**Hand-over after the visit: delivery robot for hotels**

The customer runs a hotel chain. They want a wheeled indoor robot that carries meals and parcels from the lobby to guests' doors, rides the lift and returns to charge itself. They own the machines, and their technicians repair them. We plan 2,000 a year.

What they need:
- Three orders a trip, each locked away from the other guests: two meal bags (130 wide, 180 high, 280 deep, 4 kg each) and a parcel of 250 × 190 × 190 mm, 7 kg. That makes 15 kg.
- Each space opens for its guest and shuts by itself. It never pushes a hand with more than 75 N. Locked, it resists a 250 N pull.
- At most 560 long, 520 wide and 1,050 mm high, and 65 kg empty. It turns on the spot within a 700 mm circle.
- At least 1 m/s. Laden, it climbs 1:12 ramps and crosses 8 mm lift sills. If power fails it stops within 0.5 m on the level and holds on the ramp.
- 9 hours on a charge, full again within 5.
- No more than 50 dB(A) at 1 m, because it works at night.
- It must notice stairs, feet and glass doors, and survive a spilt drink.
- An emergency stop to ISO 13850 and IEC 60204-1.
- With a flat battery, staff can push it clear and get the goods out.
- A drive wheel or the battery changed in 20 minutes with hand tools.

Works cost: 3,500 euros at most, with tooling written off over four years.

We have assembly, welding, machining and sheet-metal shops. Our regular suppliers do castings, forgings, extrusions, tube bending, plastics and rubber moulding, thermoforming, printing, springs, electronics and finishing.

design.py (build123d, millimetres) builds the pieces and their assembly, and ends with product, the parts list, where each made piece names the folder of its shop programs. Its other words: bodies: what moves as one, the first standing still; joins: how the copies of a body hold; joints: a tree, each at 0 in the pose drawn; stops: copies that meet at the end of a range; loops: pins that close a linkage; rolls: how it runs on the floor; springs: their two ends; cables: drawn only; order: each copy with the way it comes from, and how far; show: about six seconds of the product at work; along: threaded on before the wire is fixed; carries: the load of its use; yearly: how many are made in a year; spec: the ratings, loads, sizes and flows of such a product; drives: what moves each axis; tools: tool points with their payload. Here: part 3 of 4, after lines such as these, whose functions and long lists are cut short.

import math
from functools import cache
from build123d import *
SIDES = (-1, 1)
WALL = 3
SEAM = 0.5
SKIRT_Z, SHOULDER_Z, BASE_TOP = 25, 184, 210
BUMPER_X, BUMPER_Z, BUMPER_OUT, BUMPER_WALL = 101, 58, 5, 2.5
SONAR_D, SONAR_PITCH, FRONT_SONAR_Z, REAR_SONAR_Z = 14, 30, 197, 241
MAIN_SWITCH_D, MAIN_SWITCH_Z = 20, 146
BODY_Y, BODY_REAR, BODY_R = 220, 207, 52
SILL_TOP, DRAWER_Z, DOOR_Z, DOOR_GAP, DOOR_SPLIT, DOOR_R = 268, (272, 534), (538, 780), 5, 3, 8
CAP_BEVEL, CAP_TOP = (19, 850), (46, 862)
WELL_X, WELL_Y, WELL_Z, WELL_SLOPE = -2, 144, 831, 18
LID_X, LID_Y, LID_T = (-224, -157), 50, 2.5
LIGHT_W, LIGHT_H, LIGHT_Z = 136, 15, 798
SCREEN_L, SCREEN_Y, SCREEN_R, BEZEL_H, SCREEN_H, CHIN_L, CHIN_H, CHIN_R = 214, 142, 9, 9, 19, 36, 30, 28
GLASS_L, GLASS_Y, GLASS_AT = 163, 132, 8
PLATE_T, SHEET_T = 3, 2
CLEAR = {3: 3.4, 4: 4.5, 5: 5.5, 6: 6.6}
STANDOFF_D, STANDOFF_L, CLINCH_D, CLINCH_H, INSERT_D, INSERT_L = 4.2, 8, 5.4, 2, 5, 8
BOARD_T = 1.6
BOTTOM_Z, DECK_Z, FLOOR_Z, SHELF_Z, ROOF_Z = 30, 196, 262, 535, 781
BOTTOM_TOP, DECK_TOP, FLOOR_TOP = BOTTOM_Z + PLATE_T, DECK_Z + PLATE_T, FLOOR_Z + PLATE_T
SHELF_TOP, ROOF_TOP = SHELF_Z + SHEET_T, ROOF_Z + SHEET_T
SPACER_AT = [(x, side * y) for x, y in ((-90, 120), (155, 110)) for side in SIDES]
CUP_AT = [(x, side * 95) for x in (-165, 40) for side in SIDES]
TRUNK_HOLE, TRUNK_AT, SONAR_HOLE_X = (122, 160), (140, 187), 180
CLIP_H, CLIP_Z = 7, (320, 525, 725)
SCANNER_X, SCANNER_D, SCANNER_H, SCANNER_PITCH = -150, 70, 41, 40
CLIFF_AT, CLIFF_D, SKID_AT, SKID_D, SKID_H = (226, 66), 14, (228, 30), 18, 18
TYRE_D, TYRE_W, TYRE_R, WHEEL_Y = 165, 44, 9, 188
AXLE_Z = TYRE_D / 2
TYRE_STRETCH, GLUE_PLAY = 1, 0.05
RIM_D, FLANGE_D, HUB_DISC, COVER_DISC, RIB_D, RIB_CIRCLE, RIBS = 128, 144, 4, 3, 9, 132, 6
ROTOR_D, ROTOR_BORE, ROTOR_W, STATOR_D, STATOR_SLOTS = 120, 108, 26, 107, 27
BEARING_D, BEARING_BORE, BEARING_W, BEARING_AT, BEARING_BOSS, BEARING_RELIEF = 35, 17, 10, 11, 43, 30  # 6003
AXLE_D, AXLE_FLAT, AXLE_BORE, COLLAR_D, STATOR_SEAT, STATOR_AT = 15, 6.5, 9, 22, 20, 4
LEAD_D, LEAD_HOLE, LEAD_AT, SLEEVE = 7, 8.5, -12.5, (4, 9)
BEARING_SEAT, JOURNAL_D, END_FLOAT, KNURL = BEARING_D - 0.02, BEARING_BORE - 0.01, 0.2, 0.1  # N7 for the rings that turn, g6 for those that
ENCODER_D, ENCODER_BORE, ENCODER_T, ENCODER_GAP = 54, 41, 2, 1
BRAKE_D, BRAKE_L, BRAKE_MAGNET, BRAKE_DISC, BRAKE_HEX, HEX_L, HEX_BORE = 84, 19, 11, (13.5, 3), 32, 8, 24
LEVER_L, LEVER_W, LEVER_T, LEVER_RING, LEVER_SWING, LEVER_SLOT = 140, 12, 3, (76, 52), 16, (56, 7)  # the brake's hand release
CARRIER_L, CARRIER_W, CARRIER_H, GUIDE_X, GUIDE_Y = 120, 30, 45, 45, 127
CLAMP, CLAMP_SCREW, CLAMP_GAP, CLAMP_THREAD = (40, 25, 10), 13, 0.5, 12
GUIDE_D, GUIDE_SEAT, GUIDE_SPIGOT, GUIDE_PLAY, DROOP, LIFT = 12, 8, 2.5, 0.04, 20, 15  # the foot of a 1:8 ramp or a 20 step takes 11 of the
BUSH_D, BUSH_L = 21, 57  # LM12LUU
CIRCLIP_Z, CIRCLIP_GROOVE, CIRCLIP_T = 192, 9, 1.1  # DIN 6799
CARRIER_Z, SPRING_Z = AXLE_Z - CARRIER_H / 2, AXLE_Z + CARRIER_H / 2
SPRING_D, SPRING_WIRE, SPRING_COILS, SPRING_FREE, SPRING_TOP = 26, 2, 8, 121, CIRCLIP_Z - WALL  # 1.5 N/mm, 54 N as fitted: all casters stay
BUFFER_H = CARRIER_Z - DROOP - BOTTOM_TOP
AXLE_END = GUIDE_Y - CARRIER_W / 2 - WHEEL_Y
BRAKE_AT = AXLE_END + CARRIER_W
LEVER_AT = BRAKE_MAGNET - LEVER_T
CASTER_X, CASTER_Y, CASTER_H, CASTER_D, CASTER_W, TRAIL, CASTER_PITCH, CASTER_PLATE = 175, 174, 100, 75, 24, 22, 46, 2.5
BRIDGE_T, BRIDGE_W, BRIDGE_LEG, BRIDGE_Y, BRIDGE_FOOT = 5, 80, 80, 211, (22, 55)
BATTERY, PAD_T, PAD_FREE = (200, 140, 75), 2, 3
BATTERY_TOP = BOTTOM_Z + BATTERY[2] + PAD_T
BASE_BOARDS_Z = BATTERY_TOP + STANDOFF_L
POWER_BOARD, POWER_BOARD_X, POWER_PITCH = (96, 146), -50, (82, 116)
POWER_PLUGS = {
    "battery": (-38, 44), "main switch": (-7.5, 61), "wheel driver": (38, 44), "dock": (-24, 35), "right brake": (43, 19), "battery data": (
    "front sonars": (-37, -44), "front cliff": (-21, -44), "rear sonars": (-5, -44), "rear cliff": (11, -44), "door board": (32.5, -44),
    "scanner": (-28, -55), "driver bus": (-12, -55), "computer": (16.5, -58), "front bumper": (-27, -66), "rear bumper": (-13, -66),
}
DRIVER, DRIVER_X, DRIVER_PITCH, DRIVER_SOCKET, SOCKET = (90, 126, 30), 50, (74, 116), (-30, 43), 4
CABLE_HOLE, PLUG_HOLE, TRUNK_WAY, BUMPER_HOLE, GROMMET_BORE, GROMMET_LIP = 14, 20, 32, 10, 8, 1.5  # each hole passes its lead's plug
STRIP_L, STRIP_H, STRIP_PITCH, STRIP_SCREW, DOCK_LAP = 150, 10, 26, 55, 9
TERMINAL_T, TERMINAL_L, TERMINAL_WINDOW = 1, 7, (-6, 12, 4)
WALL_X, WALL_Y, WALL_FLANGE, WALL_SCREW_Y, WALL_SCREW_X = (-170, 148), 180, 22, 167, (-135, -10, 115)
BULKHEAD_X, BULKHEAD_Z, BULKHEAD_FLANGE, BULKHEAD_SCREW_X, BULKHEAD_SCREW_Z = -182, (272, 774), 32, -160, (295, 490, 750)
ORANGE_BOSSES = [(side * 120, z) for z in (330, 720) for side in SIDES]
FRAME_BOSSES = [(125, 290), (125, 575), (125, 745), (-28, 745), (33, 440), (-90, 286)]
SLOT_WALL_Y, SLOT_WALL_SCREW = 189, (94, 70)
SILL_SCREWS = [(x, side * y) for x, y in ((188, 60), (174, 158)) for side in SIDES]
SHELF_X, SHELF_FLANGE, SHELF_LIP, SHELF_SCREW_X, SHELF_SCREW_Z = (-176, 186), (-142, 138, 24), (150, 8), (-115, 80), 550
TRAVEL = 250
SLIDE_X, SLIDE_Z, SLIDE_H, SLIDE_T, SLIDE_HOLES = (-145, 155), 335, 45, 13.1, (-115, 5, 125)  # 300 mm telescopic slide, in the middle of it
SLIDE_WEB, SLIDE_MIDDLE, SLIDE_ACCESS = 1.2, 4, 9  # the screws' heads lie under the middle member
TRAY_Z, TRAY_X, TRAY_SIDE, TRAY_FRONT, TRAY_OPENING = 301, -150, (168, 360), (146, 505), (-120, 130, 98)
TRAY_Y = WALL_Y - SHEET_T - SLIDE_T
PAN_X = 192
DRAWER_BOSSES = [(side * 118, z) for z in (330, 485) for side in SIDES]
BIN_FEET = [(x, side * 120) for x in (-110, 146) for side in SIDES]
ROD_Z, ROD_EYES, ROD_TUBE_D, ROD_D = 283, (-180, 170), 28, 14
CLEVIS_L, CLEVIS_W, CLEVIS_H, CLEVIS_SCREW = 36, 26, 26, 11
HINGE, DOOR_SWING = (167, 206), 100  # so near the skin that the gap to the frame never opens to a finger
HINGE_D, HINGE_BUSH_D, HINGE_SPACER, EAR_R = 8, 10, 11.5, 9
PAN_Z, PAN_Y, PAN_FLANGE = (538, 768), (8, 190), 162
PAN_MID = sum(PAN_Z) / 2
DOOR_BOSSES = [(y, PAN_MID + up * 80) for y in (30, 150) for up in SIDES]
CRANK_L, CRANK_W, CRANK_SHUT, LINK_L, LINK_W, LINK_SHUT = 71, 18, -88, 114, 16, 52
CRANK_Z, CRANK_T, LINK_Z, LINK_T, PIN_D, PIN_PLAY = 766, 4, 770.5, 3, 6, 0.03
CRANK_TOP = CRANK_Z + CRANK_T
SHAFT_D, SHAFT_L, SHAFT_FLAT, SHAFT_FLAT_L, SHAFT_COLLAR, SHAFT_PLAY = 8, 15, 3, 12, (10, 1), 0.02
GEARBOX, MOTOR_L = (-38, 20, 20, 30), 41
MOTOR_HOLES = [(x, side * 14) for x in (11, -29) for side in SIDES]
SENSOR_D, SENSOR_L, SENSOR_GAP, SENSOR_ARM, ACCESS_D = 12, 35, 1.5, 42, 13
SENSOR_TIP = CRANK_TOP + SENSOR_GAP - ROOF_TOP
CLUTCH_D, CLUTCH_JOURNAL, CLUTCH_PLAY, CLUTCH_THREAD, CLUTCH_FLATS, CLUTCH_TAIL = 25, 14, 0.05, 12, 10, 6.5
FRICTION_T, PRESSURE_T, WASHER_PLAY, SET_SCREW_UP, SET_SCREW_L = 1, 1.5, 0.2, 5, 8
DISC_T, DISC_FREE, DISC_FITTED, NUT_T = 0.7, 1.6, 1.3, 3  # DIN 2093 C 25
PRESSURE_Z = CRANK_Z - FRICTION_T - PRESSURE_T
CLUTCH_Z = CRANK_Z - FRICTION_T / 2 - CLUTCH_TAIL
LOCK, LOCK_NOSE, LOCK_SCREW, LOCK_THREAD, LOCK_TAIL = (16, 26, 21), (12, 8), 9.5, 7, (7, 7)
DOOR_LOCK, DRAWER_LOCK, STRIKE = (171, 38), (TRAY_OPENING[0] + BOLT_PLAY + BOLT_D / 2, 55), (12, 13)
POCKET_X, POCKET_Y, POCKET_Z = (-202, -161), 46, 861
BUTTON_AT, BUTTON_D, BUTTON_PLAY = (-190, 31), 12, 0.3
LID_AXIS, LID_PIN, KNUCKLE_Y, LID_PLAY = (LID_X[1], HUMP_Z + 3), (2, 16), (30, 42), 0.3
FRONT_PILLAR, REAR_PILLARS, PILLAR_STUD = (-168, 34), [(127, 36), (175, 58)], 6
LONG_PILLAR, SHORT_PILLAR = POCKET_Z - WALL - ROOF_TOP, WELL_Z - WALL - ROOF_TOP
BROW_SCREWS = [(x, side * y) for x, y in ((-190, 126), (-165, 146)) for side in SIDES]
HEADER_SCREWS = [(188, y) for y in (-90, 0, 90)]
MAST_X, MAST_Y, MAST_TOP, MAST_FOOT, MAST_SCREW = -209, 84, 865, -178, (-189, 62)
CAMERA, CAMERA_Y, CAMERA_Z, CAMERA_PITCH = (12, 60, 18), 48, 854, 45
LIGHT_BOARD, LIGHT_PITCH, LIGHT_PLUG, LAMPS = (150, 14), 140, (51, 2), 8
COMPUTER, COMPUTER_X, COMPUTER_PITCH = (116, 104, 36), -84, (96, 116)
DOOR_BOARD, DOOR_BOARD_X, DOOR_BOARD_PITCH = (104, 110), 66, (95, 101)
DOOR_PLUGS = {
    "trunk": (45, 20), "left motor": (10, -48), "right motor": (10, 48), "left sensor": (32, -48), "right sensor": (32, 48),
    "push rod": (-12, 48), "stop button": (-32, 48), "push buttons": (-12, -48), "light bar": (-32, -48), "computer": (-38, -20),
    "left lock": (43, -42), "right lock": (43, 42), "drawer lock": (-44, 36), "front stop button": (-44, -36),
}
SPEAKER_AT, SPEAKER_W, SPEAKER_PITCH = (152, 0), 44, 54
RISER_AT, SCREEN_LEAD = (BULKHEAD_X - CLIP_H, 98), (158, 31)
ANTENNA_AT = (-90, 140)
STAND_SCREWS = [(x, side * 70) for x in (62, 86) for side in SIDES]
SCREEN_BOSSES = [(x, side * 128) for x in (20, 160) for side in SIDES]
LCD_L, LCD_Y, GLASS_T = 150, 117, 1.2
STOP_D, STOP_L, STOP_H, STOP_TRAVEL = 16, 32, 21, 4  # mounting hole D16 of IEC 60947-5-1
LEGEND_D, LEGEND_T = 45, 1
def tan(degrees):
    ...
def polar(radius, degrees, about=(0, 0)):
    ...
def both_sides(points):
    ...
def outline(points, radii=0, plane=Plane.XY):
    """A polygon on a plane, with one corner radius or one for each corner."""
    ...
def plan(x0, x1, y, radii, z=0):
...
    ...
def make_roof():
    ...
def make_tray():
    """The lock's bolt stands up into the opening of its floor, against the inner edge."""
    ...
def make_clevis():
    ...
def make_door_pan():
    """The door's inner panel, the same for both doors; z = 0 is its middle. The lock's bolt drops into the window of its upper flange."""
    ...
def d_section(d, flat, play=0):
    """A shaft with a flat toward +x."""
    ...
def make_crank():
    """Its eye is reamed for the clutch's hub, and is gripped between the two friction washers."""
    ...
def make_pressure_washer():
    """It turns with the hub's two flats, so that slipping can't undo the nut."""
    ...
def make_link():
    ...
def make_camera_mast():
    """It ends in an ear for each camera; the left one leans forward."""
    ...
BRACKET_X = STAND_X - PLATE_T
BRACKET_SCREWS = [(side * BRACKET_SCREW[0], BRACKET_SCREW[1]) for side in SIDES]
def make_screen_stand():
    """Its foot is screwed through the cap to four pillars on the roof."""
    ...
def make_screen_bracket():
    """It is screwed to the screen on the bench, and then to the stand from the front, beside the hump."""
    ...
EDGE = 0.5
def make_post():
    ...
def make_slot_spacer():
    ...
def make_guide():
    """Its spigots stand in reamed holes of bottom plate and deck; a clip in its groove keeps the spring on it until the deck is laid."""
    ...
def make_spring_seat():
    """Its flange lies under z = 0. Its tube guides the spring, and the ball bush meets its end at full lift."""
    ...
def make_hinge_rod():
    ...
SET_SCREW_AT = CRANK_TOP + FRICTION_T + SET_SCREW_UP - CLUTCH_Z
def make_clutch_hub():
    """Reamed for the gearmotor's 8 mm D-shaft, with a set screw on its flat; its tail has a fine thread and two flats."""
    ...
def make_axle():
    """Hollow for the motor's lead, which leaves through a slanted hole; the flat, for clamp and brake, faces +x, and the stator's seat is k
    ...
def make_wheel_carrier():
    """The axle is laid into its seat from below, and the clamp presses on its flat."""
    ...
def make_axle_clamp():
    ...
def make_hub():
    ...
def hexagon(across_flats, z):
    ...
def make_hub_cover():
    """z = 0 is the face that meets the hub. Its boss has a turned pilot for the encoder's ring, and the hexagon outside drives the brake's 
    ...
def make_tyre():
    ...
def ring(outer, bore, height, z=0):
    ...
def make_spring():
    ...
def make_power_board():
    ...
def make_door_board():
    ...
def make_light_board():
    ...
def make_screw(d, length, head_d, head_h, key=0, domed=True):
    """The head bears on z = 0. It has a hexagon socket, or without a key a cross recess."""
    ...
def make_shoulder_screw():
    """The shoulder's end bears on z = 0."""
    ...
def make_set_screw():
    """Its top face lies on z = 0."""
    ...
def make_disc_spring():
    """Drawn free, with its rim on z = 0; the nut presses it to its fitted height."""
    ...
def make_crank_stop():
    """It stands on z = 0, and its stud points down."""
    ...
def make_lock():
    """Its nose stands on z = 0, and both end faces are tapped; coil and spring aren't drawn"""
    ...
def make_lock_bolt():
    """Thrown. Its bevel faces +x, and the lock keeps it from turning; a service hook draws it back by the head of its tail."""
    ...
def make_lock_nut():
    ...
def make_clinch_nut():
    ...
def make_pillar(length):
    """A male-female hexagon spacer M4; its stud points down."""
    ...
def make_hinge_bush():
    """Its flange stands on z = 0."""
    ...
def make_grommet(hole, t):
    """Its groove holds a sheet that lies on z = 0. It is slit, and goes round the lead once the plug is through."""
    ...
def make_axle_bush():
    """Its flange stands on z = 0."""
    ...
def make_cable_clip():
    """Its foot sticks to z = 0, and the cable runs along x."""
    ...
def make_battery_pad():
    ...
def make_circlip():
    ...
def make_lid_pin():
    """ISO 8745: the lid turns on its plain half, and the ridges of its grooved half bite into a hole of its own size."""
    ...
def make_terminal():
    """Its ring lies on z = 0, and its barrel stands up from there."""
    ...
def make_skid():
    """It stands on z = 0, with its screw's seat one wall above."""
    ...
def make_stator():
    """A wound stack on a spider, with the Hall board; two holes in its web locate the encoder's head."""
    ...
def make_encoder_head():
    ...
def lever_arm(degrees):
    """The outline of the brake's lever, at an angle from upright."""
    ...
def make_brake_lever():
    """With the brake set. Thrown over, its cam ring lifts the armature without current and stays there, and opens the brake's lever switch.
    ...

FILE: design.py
def make_brake():
    """z = 0 lies on the carrier. Its D-bore sits on the axle's flat; springs shut the armature on the disc when the coil has no current."""
    r, (disc_at, disc_t) = BRAKE_D / 2, BRAKE_DISC
    gap = disc_at - 0.05, disc_at + disc_t + 0.05
    with BuildPart() as part:
        add(turned([(0, 0), (r, 0), (r, BRAKE_L), (21, BRAKE_L), (21, gap[1]), (r - 4, gap[1]), (r - 4, gap[0]), (21, gap[0]), (21, BRAKE_MAGNET), (0, BRAKE_MAGNET)]))
        extrude(d_section(AXLE_D, AXLE_FLAT, 0.04), BRAKE_MAGNET, mode=Mode.SUBTRACT)
        add(ring(LEVER_RING[0] + 0.1, LEVER_RING[1] - 0.1, LEVER_T + 0.1, LEVER_AT - 0.05), mode=Mode.SUBTRACT)
        for k in SIDES:
            extrude(Pos(0, 0, -0.05) * lever_arm(k * LEVER_SWING / 2), LEVER_T + 0.1, mode=Mode.SUBTRACT)
    return part.part


def make_brake_disc():
    with BuildPart() as part:
        add(pin((0, 0, BRAKE_DISC[0]), (0, 0, 1), BRAKE_D - 10, BRAKE_DISC[1]))
        extrude(hexagon(BRAKE_HEX, 0), BRAKE_L, mode=Mode.SUBTRACT)
    return part.part


RACE_Z = CASTER_H - 16


def make_caster_plate():
    with BuildPart() as part:
        with BuildSketch(Plane.XY.offset(CASTER_H)):
            RectangleRounded(60, 60, 6)
            with GridLocations(CASTER_PITCH, CASTER_PITCH, 2, 2):
                Circle(CLEAR[5] / 2, mode=Mode.SUBTRACT)
        extrude(amount=-CASTER_PLATE)
        add(turned([(r, RACE_Z + z) for r, z in ((0, -2), (8, -2), (8, 0), (5, 0), (5, 7), (20, 7), (20, 15), (0, 15))]))
    return part.part


def make_caster_fork():
    r, gap = CASTER_D / 2, CASTER_W / 2 + SEAM
    leg = [(-15, RACE_Z + 2), (TRAIL - 8, r - 7), (TRAIL + 9, r - 7), (16, RACE_Z + 2)]
    with BuildPart() as part:
        add(ring(42, 10.1, 6.9, RACE_Z + 0.05))
        for side in SIDES:
            extrude(outline(leg, [0, 6, 6, 0], side_plane(side * (gap + 1.25))), 1.25, both=True)
        add(bores([(TRAIL, r)], 6, side_plane(0), gap + 4))
    return part.part


def make_caster_wheel():
    half = CASTER_W / 2
    return turned([(3.05, -half), (CASTER_D / 2, -half), (CASTER_D / 2, half), (3.05, half)], [0, 6, 6, 0])


def make_battery():
    with BuildPart() as part:
        Box(*BATTERY, align=(Align.CENTER, Align.CENTER, Align.MIN))
        fillet(part.edges(), 4)
    return part.part


def flanged_box(size, holes, hole_d, body_y):
    """A unit in a case, on a 2 mm foot with four holes."""
    with BuildPart() as part:
        with BuildSketch():
            RectangleRounded(size[0], max(y for _, y in holes) * 2 + 10, 4)
            with Locations(holes):
                Circle(hole_d / 2, mode=Mode.SUBTRACT)
        extrude(amount=2)
        extrude(plan(-size[0] / 2, size[0] / 2, body_y, 3), size[2])
    return part.part


def make_wheel_driver():
    with BuildPart() as part:
        add(flanged_box(DRIVER, grid(DRIVER_PITCH), CLEAR[3], DRIVER[1] / 2 - 12))
        with BuildSketch(Plane.XY.offset(DRIVER[2])), GridLocations(8, 0, 9, 1):
            Rectangle(4, 70)
        extrude(amount=-8, mode=Mode.SUBTRACT)
        add([block(-22, 22, side * 50, side * 58, 8, 22) for side in SIDES])  # motor sockets
        add([Pos(DRIVER_SOCKET[0], side * DRIVER_SOCKET[1], DRIVER[2]) * block(-9, 9, -5, 5, 0, SOCKET) for side in SIDES])  # supply and bus sockets
    return part.part


def make_computer():
    with BuildPart() as part:
        add(flanged_box(COMPUTER, grid(COMPUTER_PITCH), CLEAR[4], COMPUTER[1] / 2))
        add(ring(56, 20, 6, COMPUTER[2] - 6), mode=Mode.SUBTRACT)
        with BuildSketch(Plane.XY.offset(COMPUTER[2] - 6)), PolarLocations(18, 9):
            Rectangle(18, 1.5, rotation=25)
        extrude(amount=5)
        add([block(k * COMPUTER[0] / 2, k * (COMPUTER[0] / 2 + SOCKET), -48, 48, 6, 33) for k in SIDES])  # sockets
    return part.part


def make_speaker():
    with BuildPart() as part:
        extrude(plan(-SPEAKER_W / 2, SPEAKER_W / 2, SPEAKER_W / 2, 5), 22)
        with BuildSketch():
            SlotCenterToCenter(SPEAKER_PITCH, 10, rotation=90)
        extrude(amount=2)
        add([pin((0, 0, 22), (0, 0, -1), 36, 4, 65), *bores([(0, side * SPEAKER_PITCH / 2) for side in SIDES], CLEAR[4])], mode=Mode.SUBTRACT)
    return part.part


def make_scanner():
    r = SCANNER_D / 2
    with BuildPart() as part:
        add(turned([(0, 0), (r, 0), (r, 18), (r - 3, 20), (r - 3, SCANNER_H), (0, SCANNER_H)], [0, 0, 0, 0, 5, 0]))
        add([pin((x, y, 0), (0, 0, 1), 3, 6) for x, y in grid((SCANNER_PITCH, SCANNER_PITCH))], mode=Mode.SUBTRACT)
    return part.part


def snap_barrel(d, length):
    """The profile of a barrel whose clips catch behind a cover's wall."""
    r = d / 2 - 0.1
    return [(0, -length), (r, -length), (r, -WALL - 4), (r + 0.5, -WALL - 0.6), (r, -WALL - 0.6), (r, 0)]


def make_sonar():
    return turned([*snap_barrel(SONAR_D, 14), (8.5, 0), (8, 1.2), (6, 1.2), (6, 0.8), (0, 0.8)])


def make_cliff_sensor():
    return turned([*snap_barrel(CLIFF_D, 16), (8.5, 0), (8.5, 1.2), (4, 1.2), (4, 0.4), (0, 0.4)])


def make_contact_strip():
    with BuildPart() as part:
        add(skirt_ring(2, BUMPER_MID - 7, BUMPER_MID + 7, BUMPER_X + 8))
        add(skirt_ring(0, SKIRT_Z, BUMPER_Z), mode=Mode.SUBTRACT)
    return part.part


def make_main_switch():
    with BuildPart() as part:
        add(turned([*snap_barrel(MAIN_SWITCH_D, 20), (11.5, 0), (11.5, 2), (0, 2)]))
        extrude(outline([(-7, 2), (7, 2), (7, 5), (0, 3), (-7, 2.5)], 0, Plane.YZ), 5.5, both=True)
    return part.part


STOP_CROWN = STOP_H - 8


def make_stop_button():
    collar = STOP_CROWN - STOP_TRAVEL
    outside = [(0, -STOP_L), (STOP_D / 2, -STOP_L), (STOP_D / 2, 0), (10, 0), (10, 3), (7, 3), (7, collar)]
    return turned([*outside, (4.05, collar), (4.05, 2), (5.5, 2), (5.5, -STOP_TRAVEL - 1), (0, -STOP_TRAVEL - 1)])


def make_stop_mushroom():
    return turned([(0, 0), (5.4, 0), (5.4, 2), (4, 2), (4, STOP_CROWN), (13, STOP_CROWN), (13, STOP_H - 3), (9, STOP_H), (0, STOP_H)])


def make_stop_legend():
    """The yellow ground of the mushroom, clamped under the button's collar."""
    return ring(LEGEND_D, STOP_D + BUTTON_PLAY, LEGEND_T)


def make_push_button():
    return turned([(0, -20), (BUTTON_D / 2, -20), (BUTTON_D / 2, 0), (7, 0), (7, 1.5), (4.5, 1.5), (4.5, 3), (0, 3)])


def make_panel_nut(d):
    with BuildPart() as part:
        with BuildSketch():
            RegularPolygon(d / 2 + 1.5, 6, major_radius=False)
            Circle(d / 2, mode=Mode.SUBTRACT)
        extrude(amount=NUT_T)
    return part.part


def make_door_sensor():
    """z = 0 is the roof's top face; its collar lies under the roof."""
    r, tail, collar = SENSOR_D / 2, SENSOR_TIP + SENSOR_L, -SHEET_T - NUT_T
    return turned([(0, SENSOR_TIP), (r, SENSOR_TIP), (r, collar), (r + 1.5, collar), (r + 1.5, -SHEET_T), (r, -SHEET_T), (r, tail), (0, tail)])


def make_camera():
    """Its back lies on z = 0; x runs across the robot."""
    deep, wide, high = CAMERA
    with BuildPart() as part:
        extrude(plan(-wide / 2, wide / 2, high / 2, 4), deep)
        add([pin((x, 0, deep), (0, 0, -1), 9, 1.5) for x in (-20, 0, 20)] + [pin((x, y, 0), (0, 0, 1), 3, 6) for x, y in CAMERA_HOLES], mode=Mode.SUBTRACT)
    return part.part


def make_display():
    with BuildPart() as part:
        extrude(plan(GLASS_AT, GLASS_AT + GLASS_L, GLASS_Y, 4), -GLASS_T)
        add([block(LCD_AT, LCD_AT + LCD_L, -LCD_Y, LCD_Y, -7, -GLASS_T), block(95, LCD_AT + LCD_L - 2, -50, 50, -11, -7)])
    return part.part


def make_antenna():
    return block(-30, 30, -8, 8, -1, 0)


def make_gearmotor():
    """A worm gearbox with its motor and encoder; z = 0 is its mounting face."""
    x0, x1, y, high = GEARBOX
    bore = SHAFT_COLLAR[0] / 2 + 0.03
    with BuildPart() as part:
        extrude(plan(x0, x1, y, 3), high)
        add([pin((x0, 0, high / 2), (-1, 0, 0), 24.4, MOTOR_L - 10), pin((x0, 0, high / 2), (-1, 0, 0), 21, MOTOR_L)])
        add([pin((x, y, 0), (0, 0, 1), 4, 8) for x, y in MOTOR_HOLES] + [turned([(0, 0), (bore, 0), (bore, 4), (11, 4), (11, 12), (0, 12)])], mode=Mode.SUBTRACT)
    return part.part


def make_gearmotor_shaft():
    """The output shaft with its worm wheel; the clutch's hub stops on its shoulder."""
    r, collar, shoulder = (SHAFT_D - SHAFT_PLAY) / 2, SHAFT_COLLAR[0] / 2, -SHAFT_COLLAR[1]
    with BuildPart() as part:
        add(turned([(0, -SHAFT_L), (r - EDGE, -SHAFT_L), (r, EDGE - SHAFT_L), (r, shoulder), (collar, shoulder), (collar, 4.05), (10.5, 4.05), (10.5, 11.95), (0, 11.95)]))
        add(block(SHAFT_FLAT, SHAFT_D, -SHAFT_D, SHAFT_D, -SHAFT_L - 1, SHAFT_FLAT_L - SHAFT_L), mode=Mode.SUBTRACT)
    return part.part


def make_slide_outer():
    """z = 0 lies on the wall, and z points into the cabin. Its screws go in from there, through the middle member's access holes."""
    # The middle member and the balls are drawn as part of the outer member
    half, middle, holes = SLIDE_H / 2, SLIDE_MIDDLE + SLIDE_WEB, [(x, 0) for x in SLIDE_HOLES]
    section = [(-half, 0), (half, 0), (half, 11), (12.1, 11), (12.1, 9), (15.1, 9), (15.1, middle), (-15.1, middle), (-15.1, 9), (-12.1, 9), (-12.1, 11), (-half, 11)]
    with BuildPart() as part:
        extrude(outline(section, 0, Plane.YZ.offset(SLIDE_X[0])), SLIDE_X[1] - SLIDE_X[0])
        add(block(*SLIDE_X, -15.1, 15.1, SLIDE_WEB, SLIDE_MIDDLE), mode=Mode.SUBTRACT)
        add(bores(holes, CLEAR[4]), mode=Mode.SUBTRACT)
        add(bores(holes, SLIDE_ACCESS, Plane.XY.offset(middle), 2), mode=Mode.SUBTRACT)
    return part.part


def make_slide_inner():
    """It unlatches from the slide, and is screwed to the tray from its open side."""
    lip = SLIDE_MIDDLE + SLIDE_WEB + 0.1
    section = [(-15, lip), (15, lip), (15, 8.9), (12, 8.9), (12, SLIDE_T), (-12, SLIDE_T), (-12, 8.9), (-15, 8.9)]
    with BuildPart() as part:
        extrude(outline(section, 0, Plane.YZ.offset(SLIDE_X[0])), SLIDE_X[1] - SLIDE_X[0])
        add(block(*SLIDE_X, SLIDE_WEB - 12, 12 - SLIDE_WEB, 0, SLIDE_T - SLIDE_WEB), mode=Mode.SUBTRACT)
        add(bores([(x, 0) for x in SLIDE_HOLES], CLEAR[4], Plane.XY, 15), mode=Mode.SUBTRACT)
    return part.part


ROD_SPAN = ROD_EYES[1] - ROD_EYES[0]
ROD_TUBE, ROD_HEAD = (22, ROD_SPAN - 24), (58, 66)


def rod_eye(x, toward):
    with BuildPart() as part:
        add([pin((x, 0.05 - CLEVIS_W / 2, 0), (0, 1, 0), 14, CLEVIS_W - 0.1), pin((x, 0, 0), (toward, 0, 0), 12, 23)])
        add(bores([(x, 0)], 5.1, side_plane(0), CLEVIS_W), mode=Mode.SUBTRACT)
    return part.part


def make_push_rod_body():
    """x = 0 is its fixed eye."""
    with BuildPart() as part:
        add([rod_eye(0, 1), pin((ROD_TUBE[0], 0, 0), (1, 0, 0), ROD_TUBE_D, ROD_TUBE[1] - ROD_TUBE[0])])
        add([pin((ROD_HEAD[0], 0, 0), (1, 0, 0), 22, TRAVEL + ROD_HEAD[1] - ROD_HEAD[0]), pin((ROD_HEAD[0], 0, 0), (1, 0, 0), ROD_D + 0.1, ROD_SPAN)], mode=Mode.SUBTRACT)
    return part.part


def make_push_rod():
    with BuildPart() as part:
        add([rod_eye(ROD_SPAN, -1), pin((ROD_HEAD[0], 0, 0), (1, 0, 0), ROD_D, ROD_SPAN - ROD_HEAD[0] - 12), pin((ROD_HEAD[0], 0, 0), (1, 0, 0), 21.9, ROD_HEAD[1] - ROD_HEAD[0])])
    return part.part


# Screws, by their use. Each seat is where a head bears, and its z points to the driver.

UP, DOWN, REAR, FRONT = (0, 0, 1), (0, 0, -1), (1, 0, 0), (-1, 0, 0)
HANDS = dict(zip(SIDES, ("left", "right")))
DOCK_PLACE = DOCK_PLANE.offset(-2 * WALL).location
TERMINAL_PLACES = [DOCK_PLACE * seat((0, k * STRIP_PITCH / 2, WALL), DOWN, REAR) for k in SIDES]
LIGHT_BOARD_PLACE = seat((MAST_X + SHEET_T - STANDOFF_L, 0, LIGHT_Z), FRONT, (0, -1, 0))
DOOR_BOARD_Z = ROOF_Z + STANDOFF_L
SLIDE_PLACES = [seat((0, side * (WALL_Y - SHEET_T), SLIDE_Z), (0, -side, 0), REAR) for side in SIDES]


def from_above(points, z):
    return [seat((x, y, z), UP) for x, y in points]


def from_below(points, z):
    return [seat((x, y, z), DOWN) for x, y in points]


def across(points, y, outward, sides=SIDES):
    """Seats at points (x, z) on both sides of the robot, driven from outside (1) or from inside (-1)."""
    return [seat((x, side * y, z), (0, side * outward, 0)) for side in sides for x, z in points]


def at_side(point, side):
    return point[0], side * point[1]


CLAMP_Z = AXLE_Z - AXLE_FLAT - CLAMP[2]

# Every machine screw has a locking patch on its thread, which isn't drawn
SCREWS = {
    "Screw M6x12": {
        "post feet": from_below(POSTS, CASTER_H),
        "spacer feet": from_below(SPACER_AT, DECK_Z),
        "deck": from_above(POSTS, DECK_TOP),
        "floor": from_above(SPACER_AT, FLOOR_TOP),
    },
    "Flanged screw M5x10": {"guide feet": from_below(GUIDES, BOTTOM_Z), "guide heads": from_above(GUIDES, DECK_TOP)},
    "Cap screw M5x20": {f"{HANDS[side]} clamp": from_below([(x, side * GUIDE_Y) for x, _ in CLAMP_SCREWS], CLAMP_Z) for side in SIDES},
    "Screw M5x8": {
        "casters": from_below([p for at in CASTERS for p in grid((CASTER_PITCH, CASTER_PITCH), at)], CASTER_H - CASTER_PLATE),
        "bridges": from_below(BRIDGE_SCREWS, BOTTOM_Z),
    },
    "Screw M5x10": {"hinge feet": from_below(both_sides([HINGE]), SHELF_Z), "hinge rods": from_above(both_sides([HINGE]), ROOF_TOP)},
    "Screw M4x10": {f"{HANDS[side]} wheel": [wheel_place(side) * place for place in from_below(RIB_AT, -TYRE_W / 2 - COVER_DISC)] for side in SIDES}
    | {
        "cap": from_above(both_sides([FRONT_PILLAR]), POCKET_Z),
        "bracket": [SCREEN_PLACE * place for place in from_below(STAND_SCREWS, -SCREEN_H - PLATE_T)],
    },
    "Screw M4x12": {"stand foot": from_above(both_sides(REAR_PILLARS), WELL_Z + PLATE_T)},
    "Screw M4x8": {
        "hatch": from_below(HATCH_SCREWS, BOTTOM_Z - SHEET_T),
        "skids": from_below(SKIDS, BOTTOM_Z - WALL),
        "base shell": from_above(CUP_AT, DECK_TOP + WALL),
        "slot wall": from_below(both_sides([SLOT_WALL_SCREW]), FLOOR_Z - SHEET_T),
        "floor clevis": from_below(CLEVIS_SCREWS[0], FLOOR_Z),
        "walls": from_above(WALL_SCREWS, FLOOR_TOP + SHEET_T),
        "sill": from_above(SILL_SCREWS, SILL_TOP),
        "bin": from_above(BIN_FEET, TRAY_Z + SHEET_T + WALL),
        "liners": from_above(LINER_SCREWS, SHELF_TOP + WALL),
        "gearmotors": from_below(MOTOR_SCREWS, ROOF_Z),
        "brow and header": from_above(BROW_SCREWS + HEADER_SCREWS, ROOF_TOP + WALL),
        "stand top": [seat((BRACKET_X - PLATE_T / 2, y, z), FRONT) for y, z in BRACKET_SCREWS],
    },
    "Screw M4x6": {
        "battery cover": from_above(COVER_SCREWS, BOTTOM_Z + SHEET_T),
        "bulkhead": across([(BULKHEAD_SCREW_X, z) for z in BULKHEAD_SCREW_Z], WALL_Y, 1),
        "slides": across([(x, SLIDE_Z) for x in SLIDE_HOLES], WALL_Y - SHEET_T - SLIDE_WEB, -1),
        "tray": across([(x, SLIDE_Z) for x in SLIDE_HOLES], TRAY_Y + SLIDE_WEB, 1),
        "tray clevis": from_above(CLEVIS_SCREWS[1], TRAY_Z + SHEET_T),
        "shelf": across([(x, SHELF_SCREW_Z) for x in SHELF_SCREW_X], WALL_Y - 2 * SHEET_T, -1),
        "roof": from_above(WALL_SCREWS, ROOF_TOP),
        "head units": from_above(both_sides([MAST_SCREW]) + COMPUTER_SCREWS + SPEAKER_SCREWS, ROOF_TOP + SHEET_T),
    },
    "Screw M3x8": {"door locks": from_below(DOOR_LOCK_SCREWS, ROOF_Z), "drawer lock": from_below(DRAWER_LOCK_SCREWS, FLOOR_Z)},
    "Screw M3x6": {
        "base boards": from_above(POWER_HOLES, BASE_BOARDS_Z + BOARD_T) + from_above(DRIVER_HOLES, BASE_BOARDS_Z + 2),
        "scanner": from_below(SCANNER_HOLES, DECK_Z),
        "strips": [DOCK_PLACE * place for place in from_below(STRIP_SCREWS, 0)],
        "cameras": [camera * place for camera in CAMERA_PLACES for place in from_below(CAMERA_HOLES, -SHEET_T)],
        "light board": [LIGHT_BOARD_PLACE * Pos(side * LIGHT_PITCH / 2, 0, BOARD_T) for side in SIDES],
        "door board": from_above(DOOR_BOARD_HOLES, DOOR_BOARD_Z + BOARD_T),
    },
    "Screw M3x4": {"terminals": [place * Pos(0, 0, TERMINAL_T) for place in TERMINAL_PLACES]},
    "Tapping screw 4.2x13": {
        "orange shell": [seat((BULKHEAD_X + SHEET_T, y, z), REAR) for y, z in ORANGE_BOSSES],
        "frames": across(FRAME_BOSSES, WALL_Y - SHEET_T, -1),
        "drawer front": [seat((PAN_X - SHEET_T, y, z), FRONT) for y, z in DRAWER_BOSSES],
    }
    | {f"{HANDS[side]} door": [seat((PAN_X - SHEET_T, side * y, z), FRONT) for y, z in DOOR_BOSSES] for side in SIDES},
    "Tapping screw 2.9x9.5": {"screen": [SCREEN_PLACE * place for place in from_below(SCREEN_BOSSES, -SCREEN_H)]},
}


def seats(screw):
    return [place for places in SCREWS[screw].values() for place in places]


def seats_for(use):
    return next(uses[use] for uses in SCREWS.values() if use in uses)


def behind(use, depth, side=0):
    """Seats for nuts, at a depth under the heads of the screws of one use; a side picks its half of them."""
    return [place * Location((0, 0, -depth), (180, 0, 0)) for place in seats_for(use) if side * place.position.Y >= 0]


# Sheet is too thin to tap: each piece with the clinch nuts that are pressed into its far face
CLINCH_NUTS = {
    "Bottom plate-1": behind("hatch", SHEET_T + PLATE_T) + behind("skids", WALL + PLATE_T),
    "Battery hatch-1": behind("battery cover", 2 * SHEET_T),
    "Deck-1": behind("base shell", WALL + PLATE_T),
    "Cargo floor-1": behind("slot wall", SHEET_T + PLATE_T) + behind("walls", SHEET_T + PLATE_T) + behind("sill", WALL + PLATE_T),
    "Clevis-1": behind("floor clevis", PLATE_T + SHEET_T),
    "Clevis-2": behind("tray clevis", 2 * SHEET_T),
    **{
        f"{hand.capitalize()} wall-1": behind("shelf", 2 * SHEET_T, side) + behind("roof", 2 * SHEET_T, side) + behind("slides", SLIDE_WEB + SHEET_T, side)
        for side, hand in HANDS.items()
    },
    "Bulkhead-1": behind("bulkhead", 2 * SHEET_T),
    "Tray-1": behind("bin", WALL + SHEET_T) + behind("tray", SLIDE_WEB + SHEET_T),
    "Shelf-1": behind("liners", WALL + SHEET_T),
    **{f"Door pan-{n}": from_above([at_side(DOOR_PIN, side)], PAN_Z[1]) for n, side in enumerate(SIDES, 1)},  # on top, as the shoulder screw's steel seat
    "Screen stand-1": behind("stand top", 2 * PLATE_T),
    "Roof-1": behind("brow and header", WALL + SHEET_T) + behind("head units", 2 * SHEET_T) + from_below(both_sides([FRONT_PILLAR, *REAR_PILLARS]), ROOF_Z)
    + from_above(both_sides([CRANK_STOP]), ROOF_TOP),
}
CABLE_CLIPS = {
    **{f"{hand.capitalize()} wall-1": [seat((TRUNK_AT[0], side * WALL_Y, z), (0, side, 0), UP) for z in CLIP_Z] for side, hand in HANDS.items()},
    "Bulkhead-1": [seat((BULKHEAD_X, RISER_AT[1], z), FRONT, UP) for z in CLIP_Z],
}


def copies(piece, *numbers):
    return [f"{piece}-{n}" for n in numbers]


def every(piece, count):
    return copies(piece, *range(1, count + 1))


def screws(use):
    """The names of the screws of one use."""
    screw = next(name for name, uses in SCREWS.items() if use in uses)
    uses = [key for key, places in SCREWS[screw].items() for _ in places]
    return [f"{screw}-{n}" for n, key in enumerate(uses, 1) if key == use]


def fitted(piece, table):
    """Each copy of a piece that a table places on sheets: its name, its sheet and its place."""
    places = [(sheet, place) for sheet, places in table.items() for place in places]
    return [(f"{piece}-{n}", sheet, place) for n, (sheet, place) in enumerate(places, 1)]


NUTS, CLIPS = fitted("Clinch nut", CLINCH_NUTS), fitted("Cable clip", CABLE_CLIPS)
SLEEVE_PLACE = seat((0, 0, LEAD_AT), (1, 0, 1))
LID_PIN_PLACES = [seat((LID_AXIS[0], side * (LID_Y - LID_PIN[1]), LID_AXIS[1]), (0, side, 0)) for side in SIDES]
CLIFF_PLACES = from_below(CLIFFS, BOTTOM_Z)
CRANK_AXES = [Location((*at_side(MOTOR_AT, side), 0), side * CRANK_SHUT) for side in SIDES]
SET_SCREW_PLACES = [axis * seat((SHAFT_FLAT + SET_SCREW_L, 0, CLUTCH_Z + SET_SCREW_AT), REAR) for axis in CRANK_AXES]

if __name__ == "__main__":
    m6x12, flanged = make_screw(6, 12, 10.5, 3.3, 4), make_screw(5, 10, 11.8, 2.75, 3)
    m3x4, m3x6, m3x8 = (make_screw(3, length, 5.7, 1.65, 2) for length in (4, 6, 8))
    m5x8, m5x10 = (make_screw(5, length, 9.5, 2.75, 3) for length in (8, 10))
    m5x20, m5x40 = (make_screw(5, length, 8.5, 5, 4, domed=False) for length in (20, 40))
    m4x6, m4x8, m4x10, m4x12 = (make_screw(4, length, 7.6, 2.2, 2.5) for length in (6, 8, 10, 12))
    tapping, small_tapping = make_screw(4.2, 13, 8, 3.4), make_screw(2.9, 9.5, 5.5, 2.4)
    bridge, post, spacer, guide, spring = make_caster_bridge(), make_post(), make_slot_spacer(), make_guide(), make_spring()
    caster_plate, caster_fork, caster_wheel = make_caster_plate(), make_caster_fork(), make_caster_wheel()
    carrier, clamp, guide_bush, buffer = make_wheel_carrier(), make_axle_clamp(), ring(BUSH_D - 0.03, GUIDE_D + 0.03, BUSH_L), ring(SPRING_D, GUIDE_D - 0.5, BUFFER_H)
    axle, hub, hub_cover, tyre, stator, rotor = make_axle(), make_hub(), make_hub_cover(), make_tyre(), make_stator(), ring(ROTOR_D - GLUE_PLAY, ROTOR_BORE, ROTOR_W, -ROTOR_W / 2)
    inner_ring, outer_ring = ring(22.8, BEARING_BORE, BEARING_W), ring(BEARING_D, 22.86, BEARING_W)  # balls and seals are drawn as part of the rings
    encoder_ring, encoder_head = ring(ENCODER_D, ENCODER_BORE, ENCODER_T, -BEARING_AT - ENCODER_T), make_encoder_head()
    brake, brake_disc, spring_seat, circlip, skid, cliff_sensor = make_brake(), make_brake_disc(), make_spring_seat(), make_circlip(), make_skid(), make_cliff_sensor()
    bumper, contact_strip, charging_strip, sonar = make_bumper(), make_contact_strip(), make_charging_strip(), make_sonar()
    standoff, clevis, lock_nut, liner = ring(STANDOFF_D, 3, STANDOFF_L), make_clevis(), make_lock_nut(), make_liner()
    slide_outer, slide_inner, lock, lock_bolt, brake_lever = make_slide_outer(), make_slide_inner(), make_lock(), make_lock_bolt(), make_brake_lever()

    pan, hinge_rod, hinge_bush, hinge_spacer, clinch_nut = make_door_pan(), make_hinge_rod(), make_hinge_bush(), ring(14, HINGE_D + 0.2, HINGE_SPACER), make_clinch_nut()
    gearmotor, gearmotor_shaft, crank, link, shoulder_screw, crank_stop = make_gearmotor(), make_gearmotor_shaft(), make_crank(), make_link(), make_shoulder_screw(), make_crank_stop()
    clutch_hub, set_screw, pressure_washer, disc_spring = make_clutch_hub(), make_set_screw(), make_pressure_washer(), make_disc_spring()
    friction_washer, clutch_nut = ring(CLUTCH_D, CLUTCH_JOURNAL + WASHER_PLAY, FRICTION_T), make_panel_nut(CLUTCH_THREAD)
    door_sensor, camera, push_button, antenna, lid_pin, terminal = make_door_sensor(), make_camera(), make_push_button(), make_antenna(), make_lid_pin(), make_terminal()
    long_pillar, short_pillar = make_pillar(LONG_PILLAR), make_pillar(SHORT_PILLAR)
    deck_grommet, axle_bush, panel_nut = make_grommet(TRUNK_WAY, PLATE_T), make_axle_bush(), make_panel_nut(BUTTON_D)
    stop_legend, stop_button, stop_mushroom, stop_nut = make_stop_legend(), make_stop_button(), make_stop_mushroom(), make_panel_nut(STOP_D)
    cable_clip, sleeve, insert = make_cable_clip(), ring(LEAD_HOLE + 0.2, LEAD_D + 0.2, SLEEVE[1], SLEEVE[0]), ring(INSERT_D, 4, INSERT_L, -INSERT_L)
    bearing_places = [wheel_place(side) * Pos(0, 0, z) for side in SIDES for z in (-BEARING_AT - BEARING_W - END_FLOAT, BEARING_AT)]

    assembly = Compound(children=[
        Pos(0, 0, BOTTOM_Z) * make_bottom_plate(),  # Bottom plate-1
        *[place * cliff_sensor for place in CLIFF_PLACES],  # Cliff sensor
        *[place * skid for place in from_below(SKIDS, BOTTOM_Z)],  # Skid
        *[seat((end * CASTER_X, 0, BOTTOM_TOP), UP, (end, 0, 0)) * bridge for end in SIDES],  # Caster bridge
        *[Pos(x, y, 0) * caster_plate for x, y in CASTERS],  # Caster plate
        *[Pos(x, y, 0) * caster_fork for x, y in CASTERS],  # Caster fork
        *[seat((x + TRAIL, y, CASTER_D / 2), (0, 1, 0)) * caster_wheel for x, y in CASTERS],  # Caster wheel
        *[Pos(x, y, CASTER_H + BRIDGE_T) * post for x, y in POSTS],  # Post
        *[Pos(x, y, BOTTOM_TOP - GUIDE_SPIGOT) * guide for x, y in GUIDES],  # Guide
        *[Pos(x, y, BOTTOM_TOP) * buffer for x, y in GUIDES],  # Buffer
        *[Pos(x, y, SPRING_Z) * spring for x, y in GUIDES],  # Spring
        *[Pos(x, y, CIRCLIP_Z) * spring_seat for x, y in GUIDES],  # Spring seat
        *[Pos(x, y, CIRCLIP_Z) * circlip for x, y in GUIDES],  # Circlip
        *[seat((0, side * GUIDE_Y, AXLE_Z), UP, (side, 0, 0)) * carrier for side in SIDES],  # Wheel carrier
        *[Pos(x, y, CARRIER_Z) * guide_bush for x, y in GUIDES],  # Guide bush
        *[Pos(0, side * GUIDE_Y, CLAMP_Z + CLAMP[2] / 2) * clamp for side in SIDES],  # Axle clamp
        *[wheel_place(side) * axle for side in SIDES],  # Axle
        *[wheel_place(side) * seat((0, 0, AXLE_END), DOWN) * axle_bush for side in SIDES],  # Axle bush
        *[wheel_place(side) * SLEEVE_PLACE * sleeve for side in SIDES],  # Lead sleeve
        *[wheel_place(side) * stator for side in SIDES],  # Wheel stator
        *[wheel_place(side) * rotor for side in SIDES],  # Wheel rotor
        *[wheel_place(side) * encoder_head for side in SIDES],  # Encoder head
        *[wheel_place(side) * encoder_ring for side in SIDES],  # Encoder ring
        *[place * inner_ring for place in bearing_places],  # Bearing inner ring
        *[place * outer_ring for place in bearing_places],  # Bearing outer ring
        *[wheel_place(side) * hub for side in SIDES],  # Hub
        *[wheel_place(side) * Pos(0, 0, -TYRE_W / 2) * hub_cover for side in SIDES],  # Hub cover
        *[wheel_place(side) * tyre for side in SIDES],  # Tyre
        *[wheel_place(side) * Pos(0, 0, BRAKE_AT) * brake for side in SIDES],  # Brake
        *[wheel_place(side) * Pos(0, 0, BRAKE_AT) * brake_disc for side in SIDES],  # Brake disc
        *[wheel_place(side) * Pos(0, 0, BRAKE_AT) * brake_lever for side in SIDES],  # Brake lever
        Pos(0, 0, BOTTOM_Z - SHEET_T) * make_battery_hatch(),  # Battery hatch-1
        Pos(0, 0, BOTTOM_Z) * make_battery(),  # Battery-1
        Pos(0, 0, BATTERY_TOP - PAD_T) * make_battery_pad(),  # Battery pad-1
        Pos(0, 0, BOTTOM_Z) * make_battery_cover(),  # Battery cover-1
        *[Pos(x, y, BATTERY_TOP) * standoff for x, y in POWER_HOLES + DRIVER_HOLES],  # Standoff
        *[Pos(x, y, ROOF_Z) * standoff for x, y in DOOR_BOARD_HOLES],  # Standoff
        *[LIGHT_BOARD_PLACE * Pos(side * LIGHT_PITCH / 2, 0, -STANDOFF_L) * standoff for side in SIDES],  # Standoff
        Pos(POWER_BOARD_X, 0, BASE_BOARDS_Z) * make_power_board(),  # Power board-1
        Pos(DRIVER_X, 0, BASE_BOARDS_Z) * make_wheel_driver(),  # Wheel driver-1
        Pos(0, 0, DECK_Z) * make_deck(),  # Deck-1
        *[Pos(*at, DECK_Z) * deck_grommet for at in DECK_WAYS],  # Deck grommet
        *[Pos(x, y, DECK_TOP) * spacer for x, y in SPACER_AT],  # Slot spacer
        Pos(SCANNER_X, 0, DECK_TOP) * make_scanner(),  # Laser scanner-1
        Location() * make_base_shell(),  # Base shell-1
        *[Rot(0, 0, turn) * contact_strip for turn in (180, 0)],  # Contact strip
        *[Rot(0, 0, turn) * bumper for turn in (180, 0)],  # Bumper
        DOCK_PLACE * make_dock_panel(),  # Dock panel-1
        *[DOCK_PLACE * Pos(0, k * STRIP_PITCH / 2, WALL) * charging_strip for k in SIDES],  # Charging strip
        *[place * terminal for place in TERMINAL_PLACES],  # Ring terminal
        *[place * sonar for place in FRONT_SONARS],  # Front sonar
        *[place * sonar for place in REAR_SONARS],  # Rear sonar
        SWITCH_PLANE.location * make_main_switch(),  # Main switch-1
        Pos(0, 0, FLOOR_Z) * make_cargo_floor(),  # Cargo floor-1
        Pos(0, 0, FLOOR_Z) * make_slot_wall(),  # Slot wall-1
        Location() * make_left_wall(),  # Left wall-1
        Location() * make_right_wall(),  # Right wall-1
        Location() * make_bulkhead(),  # Bulkhead-1
        Location() * make_orange_shell(),  # Orange shell-1
        Location() * make_left_frame(),  # Left frame-1
        Location() * make_right_frame(),  # Right frame-1
        Location() * make_sill(),  # Sill-1
        Pos(ROD_EYES[0], 0, FLOOR_TOP) * clevis,  # Clevis-1
        Location((ROD_EYES[1], 0, TRAY_Z), (180, 0, 0)) * clevis,  # Clevis-2
        Pos(ROD_EYES[0], 0, ROD_Z) * make_push_rod_body(),  # Push rod body-1
        Pos(ROD_EYES[0], 0, ROD_Z) * make_push_rod(),  # Push rod-1
        *[seat((x, CLEVIS_W / 2 + SHEET_T, ROD_Z), (0, 1, 0)) * m5x40 for x in ROD_EYES],  # Clevis bolt
        *[seat((x, -CLEVIS_W / 2 - SHEET_T, ROD_Z), (0, -1, 0)) * lock_nut for x in ROD_EYES],  # Lock nut
        *[place * slide_outer for place in SLIDE_PLACES],  # Slide outer
        *[place * slide_inner for place in SLIDE_PLACES],  # Slide inner
        Location() * make_tray(),  # Tray-1
        Location() * make_drawer_front(),  # Drawer front-1
        BIN_PLACE * make_bin(),  # Bin-1
        Pos(0, 0, SHELF_Z) * make_shelf(),  # Shelf-1
        *[liner_plane(side).location * liner for side in SIDES],  # Liner
        Location() * make_left_door(),  # Left door-1
        Location() * make_right_door(),  # Right door-1
        *[turned_over(side, PAN_MID) * pan for side in SIDES],  # Door pan
        *[seat((*at, z), up) * hinge_bush for at in both_sides([HINGE]) for z, up in zip(PAN_Z, (DOWN, UP))],  # Hinge bush
        *[Pos(*at, ROOF_Z - HINGE_SPACER) * hinge_spacer for at in both_sides([HINGE])],  # Hinge spacer
        *[Pos(*at, SHELF_TOP) * hinge_rod for at in both_sides([HINGE])],  # Hinge rod
        *[place * clinch_nut for _, _, place in NUTS],  # Clinch nut
        *[place * cable_clip for _, _, place in CLIPS],  # Cable clip
        Pos(0, 0, ROOF_Z) * make_roof(),  # Roof-1
        Pos(*RISER_AT, ROOF_Z) * make_grommet(PLUG_HOLE, SHEET_T),  # Roof grommet-1
        *[Pos(*at, ROOF_TOP) * gearmotor for at in both_sides([MOTOR_AT])],  # Door motor
        *[axis * Pos(0, 0, ROOF_TOP) * gearmotor_shaft for axis in CRANK_AXES],  # Door motor shaft
        *[axis * Pos(0, 0, CLUTCH_Z) * clutch_hub for axis in CRANK_AXES],  # Clutch hub
        *[place * set_screw for place in SET_SCREW_PLACES],  # Set screw
        *[axis * Pos(0, 0, CRANK_Z) * crank for axis in CRANK_AXES],  # Crank
        *[axis * Pos(0, 0, z) * friction_washer for axis in CRANK_AXES for z in (CRANK_TOP, CRANK_Z - FRICTION_T)],  # Friction washer
        *[axis * Pos(0, 0, PRESSURE_Z) * pressure_washer for axis in CRANK_AXES],  # Pressure washer
        *[axis * Pos(0, 0, PRESSURE_Z) * disc_spring for axis in CRANK_AXES],  # Disc spring
        *[axis * Pos(0, 0, PRESSURE_Z - DISC_FITTED - NUT_T) * clutch_nut for axis in CRANK_AXES],  # Clutch nut
        *[place * crank_stop for place in from_below(both_sides([CRANK_STOP]), ROOF_Z)],  # Crank stop
        *[place * lock for place in LOCK_PLACES],  # Lock
        *[place * lock_bolt for place in LOCK_PLACES],  # Lock bolt
        *[turned_over(side, LINK_Z + LINK_T / 2) * Location((*CRANK_PIN, -LINK_T / 2), LINK_SHUT) * link for side in SIDES],  # Link
        *[place * shoulder_screw for place in from_above(both_sides([CRANK_PIN]), CRANK_TOP) + from_above(both_sides([DOOR_PIN]), PAN_Z[1] + CLINCH_H)],  # Shoulder screw
        *[Pos(*at, ROOF_TOP) * door_sensor for at in both_sides([SENSOR_AT])],  # Door sensor
        Location() * make_header(),  # Header-1
        Location() * make_brow(),  # Brow-1
        LIGHT_PLANE.offset(-WALL).location * Pos(0, LIGHT_BAR_UP, 0) * make_light_bar(),  # Light bar-1
        Location() * make_camera_mast(),  # Camera mast-1
        *[place * camera for place in CAMERA_PLACES],  # Depth camera
        LIGHT_BOARD_PLACE * make_light_board(),  # Light board-1
        Pos(COMPUTER_X, 0, ROOF_TOP) * make_computer(),  # Computer-1
        Pos(DOOR_BOARD_X, 0, DOOR_BOARD_Z) * make_door_board(),  # Door board-1
        Pos(*SPEAKER_AT, ROOF_TOP) * make_speaker(),  # Speaker-1
        *[Pos(*at, ROOF_TOP) * long_pillar for at in both_sides([FRONT_PILLAR])],  # Long pillar
        *[Pos(*at, ROOF_TOP) * short_pillar for at in both_sides(REAR_PILLARS)],  # Short pillar
        Location() * make_cap(),  # Cap-1
        VISOR_PLANE.offset(-VISOR_T).location * make_visor(),  # Visor-1
        *[plane.location * stop_legend for plane in STOP_PLANES],  # Stop legend
        *[place * stop_button for place in STOP_PLACES],  # Stop button
        *[place * stop_mushroom for place in STOP_PLACES],  # Stop mushroom
        *[Pos(*at, POCKET_Z) * push_button for at in both_sides([BUTTON_AT])],  # Push button
        *[plane.offset(-WALL - NUT_T).location * stop_nut for plane in STOP_PLANES],  # Panel nut M16
        *[Pos(*at, z) * panel_nut for point, z in ((SENSOR_AT, ROOF_TOP), (BUTTON_AT, POCKET_Z - WALL - NUT_T)) for at in both_sides([point])],  # Panel nut M12
        *[Pos(*at, CAP_TOP[1] - WALL) * antenna for at in both_sides([ANTENNA_AT])],  # Antenna
        LID_PLACE * make_service_lid(),  # Service lid-1
        *[place * lid_pin for place in LID_PIN_PLACES],  # Lid pin
        Location() * make_screen_stand(),  # Screen stand-1
        Location() * make_screen_bracket(),  # Screen bracket-1
        SCREEN_PLACE * make_screen_back(),  # Screen back-1
        *[SCREEN_PLACE * place * insert for place in from_below(STAND_SCREWS, -SCREEN_H)],  # Insert
        SCREEN_PLACE * make_screen_bezel(),  # Screen bezel-1
        SCREEN_PLACE * make_display(),  # Display-1
        *[place * m6x12 for place in seats("Screw M6x12")],  # Screw M6x12
        *[place * flanged for place in seats("Flanged screw M5x10")],  # Flanged screw M5x10
        *[place * m5x20 for place in seats("Cap screw M5x20")],  # Cap screw M5x20
        *[place * m5x8 for place in seats("Screw M5x8")],  # Screw M5x8
        *[place * m5x10 for place in seats("Screw M5x10")],  # Screw M5x10
        *[place * m4x10 for place in seats("Screw M4x10")],  # Screw M4x10
        *[place * m4x12 for place in seats("Screw M4x12")],  # Screw M4x12
        *[place * m4x8 for place in seats("Screw M4x8")],  # Screw M4x8
        *[place * m4x6 for place in seats("Screw M4x6")],  # Screw M4x6
        *[place * m3x8 for place in seats("Screw M3x8")],  # Screw M3x8
        *[place * m3x6 for place in seats("Screw M3x6")],  # Screw M3x6
        *[place * m3x4 for place in seats("Screw M3x4")],  # Screw M3x4
        *[place * tapping for place in seats("Tapping screw 4.2x13")],  # Tapping screw 4.2x13
        *[place * small_tapping for place in seats("Tapping screw 2.9x9.5")],  # Tapping screw 2.9x9.5
    ])

# Cables, which run straight between their points and bend at BEND diameters
# Each is drawn as one round lead, whatever its cores, without its plug, and sensors of a kind share a plug
# The leads to the hatch's boards have a 150 service loop, so that it can be lowered and unplugged; they are drawn without it

BEND = 3.05
RED, WHITE = "#b02020 rubber", "white rubber"
POWER_TOP, DOOR_BOARD_TOP = BASE_BOARDS_Z + BOARD_T, DOOR_BOARD_Z + BOARD_T
MOTOR_END, MOTOR_Z = MOTOR_AT[0] + GEARBOX[0] - MOTOR_L, ROOF_TOP + GEARBOX[3] / 2
ROD_RISER = RISER_AT[0] - 1, RISER_AT[1]
COMPUTER_FRONT, COMPUTER_REAR = (COMPUTER_X + k * (COMPUTER[0] / 2 + SOCKET) for k in SIDES)


def way(d, points, body="frame"):
    points = [Vector(point) for point in points]
    runs = [(b - a).normalized() for a, b in zip(points, points[1:])]
    stations = [(points[0], runs[0])]
    for corner, before, after in zip(points[1:], runs, runs[1:]):
        reach = BEND * d * tan(before.get_angle(after) / 2)
        stations += [(corner - before * reach, before), (corner + after * reach, after)]
    return [[body, [round(v, 2) for v in at], [round(v, 3) for v in along]] for at, along in [*stations, (points[-1], runs[-1])]]


def lead(d, *points, finish="black rubber"):
    return {"d": d, "finish": finish, "through": way(d, points)}


def local(place, *points):
    return [(place * Pos(point)).position for point in points]


def into_power(plug, z, aside=0):
    """The last two points of a lead that comes down from height z into a plug of the power board."""
    x, y = POWER_PLUGS[plug]
    return [(POWER_BOARD_X + x + aside, y, z), (POWER_BOARD_X + x + aside, y, POWER_TOP)]


def into_door_board(plug, z, aside=0):
    x, y = DOOR_PLUGS[plug]
    return [(DOOR_BOARD_X + x + aside, y, z), (DOOR_BOARD_X + x + aside, y, DOOR_BOARD_TOP)]


def into_driver(side, z):
    return [(DRIVER_X + DRIVER_SOCKET[0], side * DRIVER_SOCKET[1], level) for level in (z, BASE_BOARDS_Z + DRIVER[2] + SOCKET)]


def trunk(side, low, high):
    """Up through deck and shell, and on behind a side frame into the head."""
    hole, riser = at_side(TRUNK_HOLE, side), at_side(TRUNK_AT, side)
    return [(*hole, low), (*hole, BASE_TOP + 10), (*riser, FLOOR_Z - 7), (*riser, high)]


def motor_lead(side):
    """Three cores of 1.5 mm2 and nine screened signal cores: out through the hollow axle, and in a free arch to the driver, so that the wheel can rise and fall."""
    turn, wide = side * (GUIDE_Y - 42), (LEAD_D - AXLE_BORE) / 2
    inside = local(wheel_place(side), (32, 0, 1), (1 - LEAD_AT, 0, 1), (wide, 0, LEAD_AT + wide / 2), (0, 0, AXLE_END + 10))
    socket = DRIVER_X + 12, side * (DRIVER[1] / 2 - 8)
    sprung = way(LEAD_D, [*inside, (0, turn, AXLE_Z), (0, turn, AXLE_Z + 25)], f"{HANDS[side]} carrier")
    fixed = way(LEAD_D, [(socket[0] - 20, socket[1] + side * 14, 170), (*socket, 170), (*socket, BASE_BOARDS_Z + 22)])
    return {"d": LEAD_D, "finish": "black rubber", "through": sprung + fixed}


def encoder_lead(side):
    """From the head to the stator's Hall board, where the motor's lead ends."""
    return {"d": 2, "finish": WHITE, "through": way(2, local(wheel_place(side), (7, 24, 0), (16, 24, 0), polar(32, 20)), f"{HANDS[side]} carrier")}


def brake_lead(side):
    """Two cores for the coil, and two for the lever's switch."""
    y = side * (WHEEL_Y + BRAKE_AT + LEVER_AT / 2)
    sprung = way(3, [(0, y, AXLE_Z + BRAKE_D / 2), (0, y, 142), (-6, side * GUIDE_Y, 142)], f"{HANDS[side]} carrier")
    fixed = way(3, [(-10, side * 78, 144), (-2, side * 50, 144), (-2, side * 34, 144), *into_power(f"{HANDS[side]} brake", 144)])
    return {"d": 3, "finish": "black rubber", "through": sprung + fixed}


def battery_lead(d, x, plug, z, finish):
    """It rises above the notch beside the hatch's opening."""
    return lead(d, (x, BATTERY[1] / 2, 75), (x, 90, 75), (x, 90, z), *into_power(plug, z), finish=finish)


def dock_lead(k, place):
    barrel = local(place, (TERMINAL_L, 0, 8), (TERMINAL_L, 0, 30))
    return lead(2.5, *barrel, (-150, 20 + 2 * k, 176 + 2 * k), *into_power("dock", 176 + 2 * k, 2 * k), finish=RED)


def cliff_lead(x, y):
    side = math.copysign(1, y)
    plug, over, z = ("front cliff", (-125, -22 + 3 * side), 150) if x < 0 else ("rear cliff", (150, -46 + 3 * side), 188)
    return lead(2, (x, y, BOTTOM_Z + 16), (x, y, 75), (*over, z + 1.5 * side), *into_power(plug, z + 1.5 * side, 2 * side * math.copysign(1, -x)), finish=WHITE)


def front_sonar_lead(n, place):
    back, corner = local(place, (0, 0, -14), (0, 0, -20))
    return lead(1.5, back, corner, (corner.X, corner.Y, 182), *into_power("front sonars", 158 + 2 * n, 1.6 * (n - 2.5)), finish=WHITE)


def door_lock_lead(side):
    plug = f"{HANDS[side]} lock"
    return lead(2, (DOOR_LOCK[0] - LOCK[0] / 2, DOOR_PLUGS[plug][1], 801), *into_door_board(plug, 801), finish=WHITE)


def drawer_lock_lead():
    """Under the bulkhead, and up beside the push rod's lead."""
    (x, y), riser, low = DRAWER_LOCK, (RISER_AT[0] + 2.5, RISER_AT[1]), FLOOR_TOP + 3.5
    along_floor = [(x - LOCK[0] / 2, y, low), (x - 20, y, low), (-165, riser[1], low), (*riser, low)]
    return lead(2, *along_floor, (*riser, 799), (-10, 71, 805), *into_door_board("drawer lock", 806), finish=WHITE)


def rear_sonar_lead(side, place):
    down = [(SONAR_HOLE_X, 2 * side, z) for z in (BASE_TOP + 10, DECK_Z - 10)]
    return lead(1.5, *local(place, (0, 0, -14), (0, 0, SONAR_HOLE_X - BODY_REAR)), *down, *into_power("rear sonars", DECK_Z - 10 + side, -2 * side), finish=WHITE)
